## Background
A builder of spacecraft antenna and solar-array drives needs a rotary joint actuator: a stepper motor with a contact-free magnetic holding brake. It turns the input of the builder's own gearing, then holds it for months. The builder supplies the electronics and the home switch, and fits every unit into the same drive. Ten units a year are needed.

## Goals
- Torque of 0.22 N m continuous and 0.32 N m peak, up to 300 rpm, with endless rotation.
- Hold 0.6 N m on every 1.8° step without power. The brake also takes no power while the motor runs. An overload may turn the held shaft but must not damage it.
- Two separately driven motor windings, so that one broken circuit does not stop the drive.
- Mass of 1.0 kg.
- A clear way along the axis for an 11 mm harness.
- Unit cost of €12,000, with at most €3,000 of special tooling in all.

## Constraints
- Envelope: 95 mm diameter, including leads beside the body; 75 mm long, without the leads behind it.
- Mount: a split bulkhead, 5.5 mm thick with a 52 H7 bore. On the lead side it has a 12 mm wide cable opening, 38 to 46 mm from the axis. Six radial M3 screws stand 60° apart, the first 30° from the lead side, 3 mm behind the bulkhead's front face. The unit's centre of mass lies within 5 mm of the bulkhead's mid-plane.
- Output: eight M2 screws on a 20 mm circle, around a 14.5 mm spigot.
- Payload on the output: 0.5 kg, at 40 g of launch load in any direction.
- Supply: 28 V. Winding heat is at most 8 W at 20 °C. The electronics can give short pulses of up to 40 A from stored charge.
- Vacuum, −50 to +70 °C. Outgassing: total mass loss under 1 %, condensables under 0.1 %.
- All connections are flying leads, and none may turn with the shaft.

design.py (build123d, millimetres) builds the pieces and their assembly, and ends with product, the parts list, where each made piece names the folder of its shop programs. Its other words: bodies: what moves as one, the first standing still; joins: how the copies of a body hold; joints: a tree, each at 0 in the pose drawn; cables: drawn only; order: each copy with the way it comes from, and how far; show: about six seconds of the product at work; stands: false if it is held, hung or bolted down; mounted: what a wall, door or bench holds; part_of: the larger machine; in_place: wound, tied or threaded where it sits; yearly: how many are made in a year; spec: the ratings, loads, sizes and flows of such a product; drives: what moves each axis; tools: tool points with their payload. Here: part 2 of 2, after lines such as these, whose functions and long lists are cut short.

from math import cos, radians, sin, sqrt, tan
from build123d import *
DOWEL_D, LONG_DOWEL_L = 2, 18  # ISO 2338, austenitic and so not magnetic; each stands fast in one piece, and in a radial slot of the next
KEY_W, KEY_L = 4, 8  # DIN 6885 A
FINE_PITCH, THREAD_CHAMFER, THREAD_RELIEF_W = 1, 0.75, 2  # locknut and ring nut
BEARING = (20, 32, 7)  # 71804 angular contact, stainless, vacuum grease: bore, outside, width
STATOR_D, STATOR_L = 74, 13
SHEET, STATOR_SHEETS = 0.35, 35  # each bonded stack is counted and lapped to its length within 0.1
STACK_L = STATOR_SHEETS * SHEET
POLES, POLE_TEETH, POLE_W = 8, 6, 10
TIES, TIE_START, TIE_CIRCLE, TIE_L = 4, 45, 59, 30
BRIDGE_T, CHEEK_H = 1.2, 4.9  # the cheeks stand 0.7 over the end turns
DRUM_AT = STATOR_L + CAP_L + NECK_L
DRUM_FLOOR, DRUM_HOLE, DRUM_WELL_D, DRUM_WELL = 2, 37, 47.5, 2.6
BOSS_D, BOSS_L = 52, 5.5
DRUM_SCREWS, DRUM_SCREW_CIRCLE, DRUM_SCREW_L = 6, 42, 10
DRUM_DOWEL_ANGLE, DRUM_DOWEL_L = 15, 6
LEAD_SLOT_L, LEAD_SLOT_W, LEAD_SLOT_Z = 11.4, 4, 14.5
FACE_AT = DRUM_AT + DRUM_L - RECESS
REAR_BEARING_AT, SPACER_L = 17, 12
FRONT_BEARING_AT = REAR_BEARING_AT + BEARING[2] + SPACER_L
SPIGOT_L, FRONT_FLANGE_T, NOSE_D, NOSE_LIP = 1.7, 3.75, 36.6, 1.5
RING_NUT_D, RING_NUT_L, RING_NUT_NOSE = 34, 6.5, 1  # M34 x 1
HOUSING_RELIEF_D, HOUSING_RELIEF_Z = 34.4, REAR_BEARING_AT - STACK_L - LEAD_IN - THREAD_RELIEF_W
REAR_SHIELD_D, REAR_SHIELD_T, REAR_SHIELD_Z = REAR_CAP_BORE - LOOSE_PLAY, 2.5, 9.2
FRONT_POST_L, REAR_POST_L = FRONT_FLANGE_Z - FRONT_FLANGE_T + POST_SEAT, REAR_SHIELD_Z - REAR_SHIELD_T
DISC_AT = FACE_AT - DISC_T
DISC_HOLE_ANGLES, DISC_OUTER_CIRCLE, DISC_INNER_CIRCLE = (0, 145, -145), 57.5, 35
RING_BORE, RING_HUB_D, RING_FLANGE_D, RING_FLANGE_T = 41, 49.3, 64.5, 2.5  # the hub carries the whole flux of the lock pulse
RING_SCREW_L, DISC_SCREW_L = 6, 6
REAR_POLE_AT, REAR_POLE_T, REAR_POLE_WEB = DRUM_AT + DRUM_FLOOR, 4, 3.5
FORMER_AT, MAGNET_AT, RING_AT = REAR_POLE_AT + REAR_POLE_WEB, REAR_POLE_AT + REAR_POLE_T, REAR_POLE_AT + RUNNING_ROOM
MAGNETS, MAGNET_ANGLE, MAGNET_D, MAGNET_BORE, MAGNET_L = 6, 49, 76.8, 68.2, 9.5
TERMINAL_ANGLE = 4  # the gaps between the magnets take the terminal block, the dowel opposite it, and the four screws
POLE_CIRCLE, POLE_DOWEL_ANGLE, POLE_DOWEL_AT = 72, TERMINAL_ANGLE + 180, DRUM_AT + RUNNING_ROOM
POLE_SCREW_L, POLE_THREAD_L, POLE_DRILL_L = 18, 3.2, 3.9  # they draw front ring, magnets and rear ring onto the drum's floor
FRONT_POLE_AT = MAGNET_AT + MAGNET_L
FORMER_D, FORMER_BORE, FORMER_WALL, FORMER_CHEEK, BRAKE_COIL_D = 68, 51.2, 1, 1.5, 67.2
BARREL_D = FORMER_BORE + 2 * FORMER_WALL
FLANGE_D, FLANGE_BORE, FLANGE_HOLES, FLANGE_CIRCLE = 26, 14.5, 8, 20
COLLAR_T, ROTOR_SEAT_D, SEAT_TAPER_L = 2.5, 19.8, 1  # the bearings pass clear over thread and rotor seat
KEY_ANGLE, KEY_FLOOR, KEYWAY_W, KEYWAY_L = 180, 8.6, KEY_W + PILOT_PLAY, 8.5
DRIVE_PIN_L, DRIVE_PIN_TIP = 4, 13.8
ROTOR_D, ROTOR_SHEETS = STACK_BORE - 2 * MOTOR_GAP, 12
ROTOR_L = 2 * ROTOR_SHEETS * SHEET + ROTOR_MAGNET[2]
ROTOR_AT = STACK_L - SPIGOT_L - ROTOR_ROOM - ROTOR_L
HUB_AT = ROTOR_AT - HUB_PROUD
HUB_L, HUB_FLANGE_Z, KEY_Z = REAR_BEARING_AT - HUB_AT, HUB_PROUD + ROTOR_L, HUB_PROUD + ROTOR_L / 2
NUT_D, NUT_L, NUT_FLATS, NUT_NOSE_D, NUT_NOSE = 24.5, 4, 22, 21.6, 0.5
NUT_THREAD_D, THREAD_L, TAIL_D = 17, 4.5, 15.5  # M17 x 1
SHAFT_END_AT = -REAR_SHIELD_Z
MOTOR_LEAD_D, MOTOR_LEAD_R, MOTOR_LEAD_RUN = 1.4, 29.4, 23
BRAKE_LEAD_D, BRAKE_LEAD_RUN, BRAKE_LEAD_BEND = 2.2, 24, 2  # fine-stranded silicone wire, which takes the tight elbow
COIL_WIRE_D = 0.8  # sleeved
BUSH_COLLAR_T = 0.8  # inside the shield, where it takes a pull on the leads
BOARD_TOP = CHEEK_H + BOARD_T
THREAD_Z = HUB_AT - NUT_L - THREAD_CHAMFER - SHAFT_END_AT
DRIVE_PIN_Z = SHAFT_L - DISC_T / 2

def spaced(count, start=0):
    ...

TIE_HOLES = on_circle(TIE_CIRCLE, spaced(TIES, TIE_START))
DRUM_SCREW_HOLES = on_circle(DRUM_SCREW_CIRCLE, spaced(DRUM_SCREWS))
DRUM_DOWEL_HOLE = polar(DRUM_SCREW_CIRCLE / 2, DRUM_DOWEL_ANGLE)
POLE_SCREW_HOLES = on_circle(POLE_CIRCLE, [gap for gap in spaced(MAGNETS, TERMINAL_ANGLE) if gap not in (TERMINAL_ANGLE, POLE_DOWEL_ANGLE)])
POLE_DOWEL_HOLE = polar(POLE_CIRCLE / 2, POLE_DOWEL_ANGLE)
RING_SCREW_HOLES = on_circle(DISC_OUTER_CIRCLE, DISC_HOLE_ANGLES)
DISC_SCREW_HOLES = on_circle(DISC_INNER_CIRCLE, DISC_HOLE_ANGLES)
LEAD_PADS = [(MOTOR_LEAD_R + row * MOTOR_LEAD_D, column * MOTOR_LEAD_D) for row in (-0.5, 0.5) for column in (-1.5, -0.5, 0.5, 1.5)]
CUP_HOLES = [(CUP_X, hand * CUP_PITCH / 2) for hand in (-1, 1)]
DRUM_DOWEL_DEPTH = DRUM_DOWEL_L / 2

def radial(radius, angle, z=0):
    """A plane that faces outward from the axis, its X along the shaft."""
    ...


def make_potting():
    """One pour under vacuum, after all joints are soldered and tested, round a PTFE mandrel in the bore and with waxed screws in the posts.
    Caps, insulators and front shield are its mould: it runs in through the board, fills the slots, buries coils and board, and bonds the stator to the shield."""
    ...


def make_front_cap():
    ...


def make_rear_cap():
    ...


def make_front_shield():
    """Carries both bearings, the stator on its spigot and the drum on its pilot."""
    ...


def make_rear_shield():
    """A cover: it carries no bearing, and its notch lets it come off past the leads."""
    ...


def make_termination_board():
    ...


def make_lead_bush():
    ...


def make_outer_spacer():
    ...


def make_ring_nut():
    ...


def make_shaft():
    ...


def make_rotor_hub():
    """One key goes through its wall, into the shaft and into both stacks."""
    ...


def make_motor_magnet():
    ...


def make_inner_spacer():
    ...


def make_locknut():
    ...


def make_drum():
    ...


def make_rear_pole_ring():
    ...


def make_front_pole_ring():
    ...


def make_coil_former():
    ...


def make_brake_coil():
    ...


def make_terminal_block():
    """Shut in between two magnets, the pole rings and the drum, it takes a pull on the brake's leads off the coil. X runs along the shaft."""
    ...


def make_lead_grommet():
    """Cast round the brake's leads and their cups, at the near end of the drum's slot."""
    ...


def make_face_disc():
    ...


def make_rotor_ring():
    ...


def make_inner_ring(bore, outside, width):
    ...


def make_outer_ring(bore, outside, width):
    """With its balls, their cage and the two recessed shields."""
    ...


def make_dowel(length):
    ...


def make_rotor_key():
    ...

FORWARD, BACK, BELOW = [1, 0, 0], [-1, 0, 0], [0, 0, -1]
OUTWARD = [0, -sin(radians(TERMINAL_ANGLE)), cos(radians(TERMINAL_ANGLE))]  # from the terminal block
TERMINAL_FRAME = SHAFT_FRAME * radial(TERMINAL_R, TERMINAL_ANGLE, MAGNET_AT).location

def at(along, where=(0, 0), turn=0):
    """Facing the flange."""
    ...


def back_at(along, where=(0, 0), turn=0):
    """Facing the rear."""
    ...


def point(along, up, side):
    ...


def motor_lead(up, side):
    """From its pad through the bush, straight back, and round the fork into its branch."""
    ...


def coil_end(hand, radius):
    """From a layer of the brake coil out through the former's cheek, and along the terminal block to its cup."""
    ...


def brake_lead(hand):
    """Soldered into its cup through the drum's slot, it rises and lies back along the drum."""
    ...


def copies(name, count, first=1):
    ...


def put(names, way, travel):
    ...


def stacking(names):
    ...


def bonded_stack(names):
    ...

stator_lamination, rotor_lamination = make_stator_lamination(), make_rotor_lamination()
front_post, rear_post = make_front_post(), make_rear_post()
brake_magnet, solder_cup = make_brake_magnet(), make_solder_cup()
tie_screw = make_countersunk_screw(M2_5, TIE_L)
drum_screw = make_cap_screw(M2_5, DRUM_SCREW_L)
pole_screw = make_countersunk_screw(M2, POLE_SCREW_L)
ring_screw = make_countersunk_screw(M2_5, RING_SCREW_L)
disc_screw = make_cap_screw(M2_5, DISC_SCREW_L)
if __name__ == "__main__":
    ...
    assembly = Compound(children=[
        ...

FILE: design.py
        *[back_at(0, hole) * rear_post for hole in TIE_HOLES],  # Rear post
        back_at(-CHEEK_H) * make_termination_board(),  # Termination board-1
        at(STACK_L) * make_front_shield(),  # Front shield-1
        at(STATOR_L) * make_front_cap(),  # Front cap-1
        back_at(-REAR_POST_L) * make_rear_shield(),  # Rear shield-1
        back_at(0) * make_rear_cap(),  # Rear cap-1
        at(0) * make_potting(),  # Potting-1
        at(-BOARD_TOP - BUSH_COLLAR_T, (MOTOR_LEAD_R, 0)) * make_lead_bush(),  # Lead bush-1
        *[back_at(-REAR_SHIELD_Z, hole) * tie_screw for hole in TIE_HOLES],  # Tie screw
        at(FRONT_BEARING_AT) * make_outer_ring(*BEARING),  # Front bearing outer ring-1
        at(FRONT_BEARING_AT) * make_inner_ring(*BEARING),  # Front bearing inner ring-1
        at(FRONT_BEARING_AT - SPACER_L) * make_outer_spacer(),  # Outer spacer-1
        at(FRONT_BEARING_AT - SPACER_L) * make_inner_spacer(),  # Inner spacer-1
        at(REAR_BEARING_AT) * make_outer_ring(*BEARING),  # Rear bearing outer ring-1
        at(REAR_BEARING_AT) * make_inner_ring(*BEARING),  # Rear bearing inner ring-1
        at(REAR_BEARING_AT - RING_NUT_L) * make_ring_nut(),  # Ring nut-1
        at(DRUM_AT) * make_drum(),  # Drum-1
        at(DRUM_AT - BOSS_L - DRUM_DOWEL_DEPTH, DRUM_DOWEL_HOLE) * make_dowel(DRUM_DOWEL_L),  # Drum dowel-1
        *[at(REAR_POLE_AT - DRUM_WELL, hole) * drum_screw for hole in DRUM_SCREW_HOLES],  # Drum screw
        at(REAR_POLE_AT) * make_rear_pole_ring(),  # Rear pole ring-1
        at(POLE_DOWEL_AT, POLE_DOWEL_HOLE) * make_dowel(LONG_DOWEL_L),  # Pole dowel-1
        *[back_at(DRUM_AT, hole) * pole_screw for hole in POLE_SCREW_HOLES],  # Pole screw
        at(FORMER_AT, turn=TERMINAL_ANGLE) * make_coil_former(),  # Coil former-1
        at(FORMER_AT + FORMER_CHEEK) * make_brake_coil(),  # Brake coil-1
        *[at(MAGNET_AT, turn=a) * brake_magnet for a in spaced(MAGNETS, TERMINAL_ANGLE + 180 / MAGNETS)],  # Brake magnet
        TERMINAL_FRAME * make_terminal_block(),  # Terminal block-1
        *[TERMINAL_FRAME * Pos(*hole) * solder_cup for hole in CUP_HOLES],  # Solder cup
        at(FRONT_POLE_AT) * make_front_pole_ring(),  # Front pole ring-1
        at(DRUM_AT + LEAD_SLOT_Z) * make_lead_grommet(),  # Lead grommet-1
        at(SHAFT_END_AT) * make_shaft(),  # Shaft-1
        at(SHAFT_END_AT) * radial(DRIVE_PIN_TIP - DRIVE_PIN_L, KEY_ANGLE, DRIVE_PIN_Z).location * make_dowel(DRIVE_PIN_L),  # Drive pin-1
        at(DISC_AT) * make_face_disc(),  # Face disc-1
        *[back_at(DISC_AT - COLLAR_T, hole) * disc_screw for hole in DISC_SCREW_HOLES],  # Disc screw
        at(RING_AT) * make_rotor_ring(),  # Rotor ring-1
        *[back_at(DISC_AT - RING_FLANGE_T, hole) * ring_screw for hole in RING_SCREW_HOLES],  # Ring screw
        at(HUB_AT) * make_rotor_hub(),  # Rotor hub-1
        *[at(ROTOR_AT + ROTOR_L - (k + 1) * SHEET) * rotor_lamination for k in range(ROTOR_SHEETS)],  # Rotor lamination
        at(ROTOR_AT + ROTOR_SHEETS * SHEET) * make_motor_magnet(),  # Motor magnet-1
        *[back_at(ROTOR_AT + (ROTOR_SHEETS - k) * SHEET) * rotor_lamination for k in range(ROTOR_SHEETS)],  # Rotor lamination
        at(HUB_AT) * radial(KEY_FLOOR, KEY_ANGLE, KEY_Z).location * make_rotor_key(),  # Rotor key-1
        at(HUB_AT - NUT_L) * make_locknut(),  # Locknut-1
    ])

STATOR_STACK = copies("Stator lamination", STATOR_SHEETS)
FRONT_STACK, REAR_STACK = copies("Rotor lamination", ROTOR_SHEETS), copies("Rotor lamination", ROTOR_SHEETS, ROTOR_SHEETS + 1)
LINERS, COILS, BRAKE_MAGNETS = copies("Slot liner", 2 * POLES), copies("Motor coil", POLES), copies("Brake magnet", MAGNETS)
TIE_SCREWS, FRONT_POSTS, REAR_POSTS = copies("Tie screw", TIES), copies("Front post", TIES), copies("Rear post", TIES)
DISC_SCREWS, RING_SCREWS = copies("Disc screw", len(DISC_HOLE_ANGLES)), copies("Ring screw", len(DISC_HOLE_ANGLES))
ROTOR_STACK, CUPS = [*FRONT_STACK, "Motor magnet-1", *REAR_STACK], copies("Solder cup", len(CUP_HOLES))
SOFT_IRON = "mild steel S235"
INSULATOR = "phenolic laminate"
SINTERED = "PA12"
TITANIUM, STAINLESS = "titanium grade 2", "stainless steel 316"
PAIRED_BEARING = "71804 angular contact ball bearing 20 x 32 x 7, 25 degrees, P4, stainless, shielded, matched back to back for 200 N"


def fine_thread(male, d, start, end):
    return [{"male": male, "d": d, "pitch": FINE_PITCH, "from": [0, 0, start], "to": [0, 0, end]}]


product = {
    "name": "Rotary joint actuator: stepper motor with contact-free magnetic holding brake",
    "yearly": 10,
    "pieces": {
        "Stator ring": {"folder": "stator_ring", "material": "aluminium 6061-T6", "finish": "#30f0f0 anodised"},
        "Stator lamination": {"folder": "stator_lamination", "material": "electrical steel M270-35A", "finish": "#30f0f0 varnish"},
        "Front insulator": {"folder": "end_insulator", "material": SINTERED, "finish": "#28c0c0 plastic"},
        "Rear insulator": {"folder": "end_insulator", "material": SINTERED, "finish": "#8c0000 plastic"},
        "Front cap": {"folder": "front_cap", "material": INSULATOR, "finish": "#8c0000 plastic"},
        "Rear cap": {"folder": "rear_cap", "material": INSULATOR, "finish": "#8c0000 plastic"},
        "Front post": {"folder": "front_post", "material": STAINLESS, "finish": "stainless steel"},
        "Rear post": {"folder": "rear_post", "material": STAINLESS, "finish": "stainless steel"},
        "Front shield": {"folder": "front_shield", "material": TITANIUM, "finish": "#1890c8 anodised",
                         "threads": fine_thread(False, RING_NUT_D, -SPIGOT_L, HOUSING_RELIEF_Z)},
        "Rear shield": {"folder": "rear_shield", "material": "aluminium 6061-T6", "finish": "#1890c8 anodised"},
        "Termination board": {"folder": "termination_board", "material": "FR4", "finish": "green"},
        "Lead bush": {"folder": "lead_bush", "material": INSULATOR, "finish": "#8c0000 plastic"},
        "Outer spacer": {"folder": "outer_spacer", "material": TITANIUM, "finish": "titanium"},
        "Inner spacer": {"folder": "inner_spacer", "material": TITANIUM, "finish": "titanium"},
        "Ring nut": {"folder": "ring_nut", "material": STAINLESS, "finish": "stainless steel",
                     "threads": fine_thread(True, RING_NUT_D, 0, RING_NUT_L - RING_NUT_NOSE)},
        "Drum": {"folder": "drum", "material": "aluminium 6061-T6", "finish": "#0000f0 anodised"},
        "Rear pole ring": {"folder": "rear_pole_ring", "material": SOFT_IRON, "finish": "#c85000 paint"},
        "Front pole ring": {"folder": "front_pole_ring", "material": SOFT_IRON, "finish": "#c85000 paint"},
        "Coil former": {"folder": "coil_former", "material": INSULATOR, "finish": "#286868 plastic"},
        "Terminal block": {"folder": "terminal_block", "material": INSULATOR, "finish": "#8c0000 plastic"},
        "Shaft": {"folder": "shaft", "material": TITANIUM, "finish": "#e000e0 anodised",
                  "threads": fine_thread(True, NUT_THREAD_D, THREAD_Z, THREAD_Z + THREAD_L)},
        "Face disc": {"folder": "face_disc", "material": SOFT_IRON, "finish": "#006400 paint"},
        "Rotor ring": {"folder": "rotor_ring", "material": SOFT_IRON, "finish": "#006400 paint"},
        "Rotor hub": {"folder": "rotor_hub", "material": TITANIUM, "finish": "titanium"},
        "Rotor lamination": {"folder": "rotor_lamination", "material": "electrical steel M270-35A", "finish": "grey varnish"},
        "Locknut": {"folder": "locknut", "material": STAINLESS, "finish": "stainless steel", "threads": fine_thread(False, NUT_THREAD_D, 0, NUT_L)},
        "Slot liner": {"bought": "polyimide slot liner 0.2 mm, creased, 13 long", "material": "polyimide", "finish": "#8c0000 plastic", "grams": 0.07},
        "Motor coil": {"bought": "enamelled copper wire 0.355 mm class 200, 2 x 50 turns, 0.5 ohm 1.4 A each", "material": "copper", "finish": "#8c1000 varnish", "grams": 5.2},
        "Brake coil": {"bought": "enamelled copper wire 0.71 mm class 200, 108 turns, 0.9 ohm, 28 V 23 A for 20 ms, impregnated", "material": "copper", "finish": "copper", "grams": 75},
        "Potting": {"bought": "low-outgassing epoxy potting resin", "material": "epoxy", "finish": "#8c0000 plastic", "grams": 12.5},
        "Lead grommet": {"bought": "RTV silicone, cast in place as a cable grommet", "material": "silicone", "finish": "#500000 rubber", "grams": 0.1},
        "Solder cup": {"bought": "solder cup terminal 1.8 x 3.8 for AWG 18, knurled, gold-plated", "material": "brass", "finish": "brass", "grams": 0.05},
        "Motor magnet": {"bought": "SmCo ring magnet 40 x 26 x 1.5, axial", "material": "samarium cobalt", "finish": "dark grey", "grams": 9.1},
        "Brake magnet": {"bought": "AlNiCo 5 arc magnet R38.4 x R34.1 x 9.5, 49 degrees, axial, unmagnetised, ends ground as a set", "material": "alnico", "finish": "dark grey", "grams": 9.2},
        "Front bearing outer ring": {"bought": f"{PAIRED_BEARING}, front", "material": "stainless steel 420", "finish": "stainless steel", "grams": 11},
        "Front bearing inner ring": {"bought": f"{PAIRED_BEARING}, front", "material": "stainless steel 420", "finish": "stainless steel", "grams": 7},
        "Rear bearing outer ring": {"bought": f"{PAIRED_BEARING}, rear", "material": "stainless steel 420", "finish": "stainless steel", "grams": 11},
        "Rear bearing inner ring": {"bought": f"{PAIRED_BEARING}, rear", "material": "stainless steel 420", "finish": "stainless steel", "grams": 7},
        "Rotor key": {"bought": f"DIN 6885 A parallel key {KEY_W} x {KEY_W} x {KEY_L}", "material": STAINLESS, "finish": "stainless steel", "grams": 0.9},
        # All screws are A4-70. They and both nuts are set with thread locker: M2 0.2 N m, M2.5 0.4 (750 N), locknut 6 and ring nut 10 (1900 N each).
        "Tie screw": {"bought": f"ISO10642 M2.5x{TIE_L}", "finish": "stainless steel"},
        "Drum screw": {"bought": f"ISO4762 M2.5x{DRUM_SCREW_L}", "finish": "stainless steel"},
        "Pole screw": {"bought": f"ISO10642 M2x{POLE_SCREW_L}", "finish": "stainless steel"},
        "Ring screw": {"bought": f"ISO10642 M2.5x{RING_SCREW_L}", "finish": "stainless steel"},
        "Disc screw": {"bought": f"ISO4762 M2.5x{DISC_SCREW_L}", "finish": "stainless steel"},
        "Stator dowel": {"bought": f"ISO2338 {DOWEL_D}x{LONG_DOWEL_L}", "finish": "stainless steel"},
        "Pole dowel": {"bought": f"ISO2338 {DOWEL_D}x{LONG_DOWEL_L}", "finish": "stainless steel"},
        "Drum dowel": {"bought": f"ISO2338 {DOWEL_D}x{DRUM_DOWEL_L}", "finish": "stainless steel"},
        "Drive pin": {"bought": f"ISO2338 {DOWEL_D}x{DRIVE_PIN_L}", "finish": "stainless steel"},
    },
    "bodies": {
        "frame": ["Stator ring-1", "Drum-1"],
        "rotor": ["Shaft-1", "Drive pin-1", "Face disc-1", "Rotor ring-1", *DISC_SCREWS, *RING_SCREWS, "Rotor hub-1", *ROTOR_STACK, "Rotor key-1",
                  "Inner spacer-1", "Front bearing inner ring-1", "Rear bearing inner ring-1", "Locknut-1"],
    },
    "joins": [
        *bonded_stack(STATOR_STACK),
        *[[sheet, other, "glue"] for sheet in STATOR_STACK for other in ("Stator ring-1", "Potting-1")],
        ["Stator dowel-1", STATOR_STACK[0], "glue"],
        ["Front insulator-1", STATOR_STACK[0], "glue"],
        ["Rear insulator-1", STATOR_STACK[-1], "glue"],
        *[[liner, COILS[k // 2], "glue"] for k, liner in enumerate(LINERS)],
        *[[coil, "Termination board-1", "solder"] for coil in COILS],
        *[[part, "Potting-1", "glue"] for part in (*LINERS, *COILS, *FRONT_POSTS, *REAR_POSTS, "Front insulator-1", "Rear insulator-1",
                                                   "Termination board-1", "Lead bush-1", "Front cap-1", "Rear cap-1", "Front shield-1")],
        ["Termination board-1", "Rear insulator-1", "glue"],
        ["Lead bush-1", "Termination board-1", "glue"],  # the resin also fills the bush round the eight leads
        ["Front cap-1", "Front shield-1", "glue"],
        # Epoxy paste fills the play between each cap and its insulator's rim, all round and down to the stack, so that no resin runs out at the arches.
        ["Front cap-1", "Front insulator-1", "glue"],
        ["Rear cap-1", "Rear insulator-1", "glue"],
        ["Drum dowel-1", "Front shield-1", "glue"],
        ["Pole dowel-1", "Rear pole ring-1", "press"],
        ["Brake coil-1", "Coil former-1", "glue"],
        *[[part, "Rear pole ring-1", "glue"] for part in ("Coil former-1", *BRAKE_MAGNETS, "Terminal block-1")],
        *[[cup, "Terminal block-1", "press"] for cup in CUPS],
        ["Lead grommet-1", "Drum-1", "glue"],
        ["Drive pin-1", "Shaft-1", "glue"],
        ["Front bearing inner ring-1", "Shaft-1", "press"],
        ["Rear bearing inner ring-1", "Shaft-1", "press"],
        *bonded_stack(ROTOR_STACK),
        *[[part, "Rotor hub-1", "glue"] for part in (*FRONT_STACK, *REAR_STACK, "Rotor key-1")],
    ],
    "joints": [{"name": "shaft", "type": "hinge", "on": "frame", "moves": "rotor", "at": point(FRONT_BEARING_AT, 0, 0), "axis": FORWARD}],
    # Microstepped at 2 A peak (1.4 A rms) the motor pulls out at 0.49 N m; iron loss, bearings and the freed brake take 0.06, which leaves
    # twice the rating and 1.3 times the peak. 300 rpm takes 23 V. The locked brake holds 0.8 N m, and 0.75 after a pulse at 27 V and 80 C.
    "drives": [{"joint": "shaft", "by": [STATOR_STACK[STATOR_SHEETS // 3], FRONT_STACK[ROTOR_SHEETS // 2]], "rated": 0.22, "peak": 0.32, "speed": 1800, "brake": True}],
    "tools": [{"on": "Shaft-1", "at": point(FACE_AT, 0, 0), "payload_kg": 0.5}],  # the input member of the host's gearing, an estimate
    # Supply: the host's 28 V bus; all bridges are in the host's electronics, and the unit ends in flying leads.
    #   Motor rail, 28 V: through a diode and a 2 A limiter, with 0.1 F of hold-up (10 J down to 24 V; a stop takes 5) and a 32 V clamp.
    #     Main winding, phases A and B: two current-controlled bridges, 2 A peak each -> four AWG 24 leads of the near branch -> J1 on the board.
    #     Spare winding, phases A and B: two more such bridges -> four AWG 24 leads of the far branch -> J2.
    #   Lock bank, 0.1 F, 28 V: for the lock pulse alone (20 ms, 23 A). Release bank, 0.1 F, 28 V: for the decaying alternating train alone.
    #     Each has its own diode, 0.5 A charger and 40 A switch to the brake's bridge -> two AWG 18 leads -> solder cups -> brake coil.
    #     A charger is cut while its bank fires, and its switch opens by itself after 0.3 s, so a stuck bridge can't burn the coil.
    #   Start: the motor is energised first. A comparator bars the release until both banks are over 27 V (4 s at most), so a full lock pulse
    #     is in hand all through each move.
    #   Stop, by the host's stop input or on loss of the bus: the brake is a detent that catches only under 60 rpm, so the motor first ramps down
    #     in step (0.2 s from 300 rpm, with the rated load overhauling and 0.0008 kg m2 in all) and stands on a full step. Then the lock pulse
    #     fires, and the motor's bridges are cut once its current has been measured. No step is lost.
    #   Position: there is no encoder; the host counts steps from the home switch of its mechanism, and stores the microstep offset at which
    #     the motor's full steps fall on the brake's teeth.
    "cables": [
        *[{"d": MOTOR_LEAD_D, "finish": "#9000f0 plastic", "through": motor_lead(up, side)} for up, side in LEAD_PADS],
        *[{"d": BRAKE_LEAD_D, "finish": "#8c0000 plastic", "through": brake_lead(hand)} for hand in (-1, 1)],
        {"d": COIL_WIRE_D, "finish": "copper", "through": coil_end(-1, BARREL_D / 2 + COIL_WIRE_D)},
        {"d": COIL_WIRE_D, "finish": "copper", "through": coil_end(1, BRAKE_COIL_D / 2 - COIL_WIRE_D)},
    ],
    "order": [
        {"put": ["Stator ring-1"]},
        {"group": "stator stack", "steps": stacking(STATOR_STACK)},
        put("@stator stack", BACK, 20),
        put(LINERS, BACK, 20),
        put("Front insulator-1", FORWARD, 10),
        put("Rear insulator-1", BACK, 10),
        {"put": COILS, "in_place": "wound"},
        put("Stator dowel-1", FORWARD, 20),
        {"group": "bearing housing", "steps": [{"put": ["Front shield-1"]}, put(FRONT_POSTS, BACK, 12), put("Drum dowel-1", FORWARD, 30)]},
        put("@bearing housing", FORWARD, 15),
        put(REAR_POSTS, BACK, 10),
        put("Termination board-1", BACK, 10),  # with its eight leads soldered in, since their joints face the coils
        put("Lead bush-1", BACK, 10),  # over the leads; the coils are soldered and all is tested now, before any resin
        put("Front cap-1", FORWARD, 35),
        put("Rear cap-1", BACK, 15),  # the paste under both caps is cured before the pour
        {"put": ["Potting-1"], "in_place": "poured"},
        put(["Front bearing outer ring-1", "Front bearing inner ring-1"], BACK, 60),
        put(["Outer spacer-1", "Inner spacer-1"], BACK, 50),
        put(["Rear bearing outer ring-1", "Rear bearing inner ring-1"], BACK, 40),
        put("Ring nut-1", BACK, 30),
        {"group": "brake coil", "steps": [{"put": ["Coil former-1"]}, {"put": ["Brake coil-1"], "in_place": "wound"}]},
        {"group": "brake terminal", "steps": [{"put": ["Terminal block-1"]}, put(CUPS, OUTWARD, 6)]},
        {"group": "brake field", "steps": [
            {"put": ["Rear pole ring-1"]},
            put("Pole dowel-1", FORWARD, 10),
            put("@brake coil", FORWARD, 20),
            put(BRAKE_MAGNETS, FORWARD, 20),
            put("@brake terminal", FORWARD, 20),  # the coil's ends are soldered to the cups now, the leads through the drum's slot
            put("Front pole ring-1", FORWARD, 10),
        ]},
        {"group": "brake stator", "steps": [
            {"put": ["Drum-1"]},
            put("@brake field", FORWARD, 35),
            put(copies("Pole screw", len(POLE_SCREW_HOLES)), BACK, 25),
            {"put": ["Lead grommet-1"], "in_place": "poured"},
        ]},
        put("@brake stator", FORWARD, 25),
        put(copies("Drum screw", DRUM_SCREWS), FORWARD, 45),
        {"group": "brake rotor", "steps": [
            {"put": ["Shaft-1"]},
            put("Drive pin-1", BELOW, 15),
            put("Face disc-1", FORWARD, 10),
            put(DISC_SCREWS, BACK, 70),
            put("Rotor ring-1", BACK, 70),
            put(RING_SCREWS, BACK, 70),
        ]},
        put("@brake rotor", FORWARD, 75),  # the shaft chilled, and the inner rings backed up by a tube from the rear
        {"group": "motor rotor", "steps": [{"put": ["Rotor hub-1"]}, put("Rotor key-1", BELOW, 10), *[put(name, BACK, 12) for name in ROTOR_STACK]]},
        put("@motor rotor", BACK, 35),  # ground on its hub and magnetised, in a sleeve of foil that is drawn out afterwards
        put("Locknut-1", BACK, 12),
        put("Rear shield-1", BACK, 10),
        put(TIE_SCREWS, BACK, 35),
    ],
    "show": [
        {"move": {"shaft": 90}, "seconds": 1},
        {"move": {"shaft": 90}, "seconds": 0.5},
        {"move": {"shaft": 720}, "seconds": 2.5, "steady": True},
        {"move": {"shaft": 720}, "seconds": 0.5},
        {"move": {"shaft": 360}, "seconds": 1.5},
    ],
    "spec": {
        "grams": 1000,
        "volts": 28,
        "watts": 8,
        "mates": [["Shaft-1", f"PCD {FLANGE_CIRCLE}"], ["Drum-1", "M3"]],
        "loads": [  # the torque at which the brake slips; at 40 g of launch the payload across, payload and rotor along the shaft, and the motor, estimates
            {"joint": "shaft", "newton_metres": 0.9},
            {"on": "Shaft-1", "newtons": 200, "way": BELOW, "at": point(FACE_AT, 0, 0)},
            *[{"on": "Shaft-1", "newtons": 360, "way": way, "at": point(FACE_AT, 0, 0)} for way in (FORWARD, BACK)],
            {"on": "Stator ring-1", "newtons": 200, "way": BELOW, "at": point(STATOR_L / 2, STATOR_D / 2, 0)},
        ],
    },
    "stands": False,
    "mounted": ["Drum-1"],
    "part_of": "spacecraft antenna or solar array drive",
}
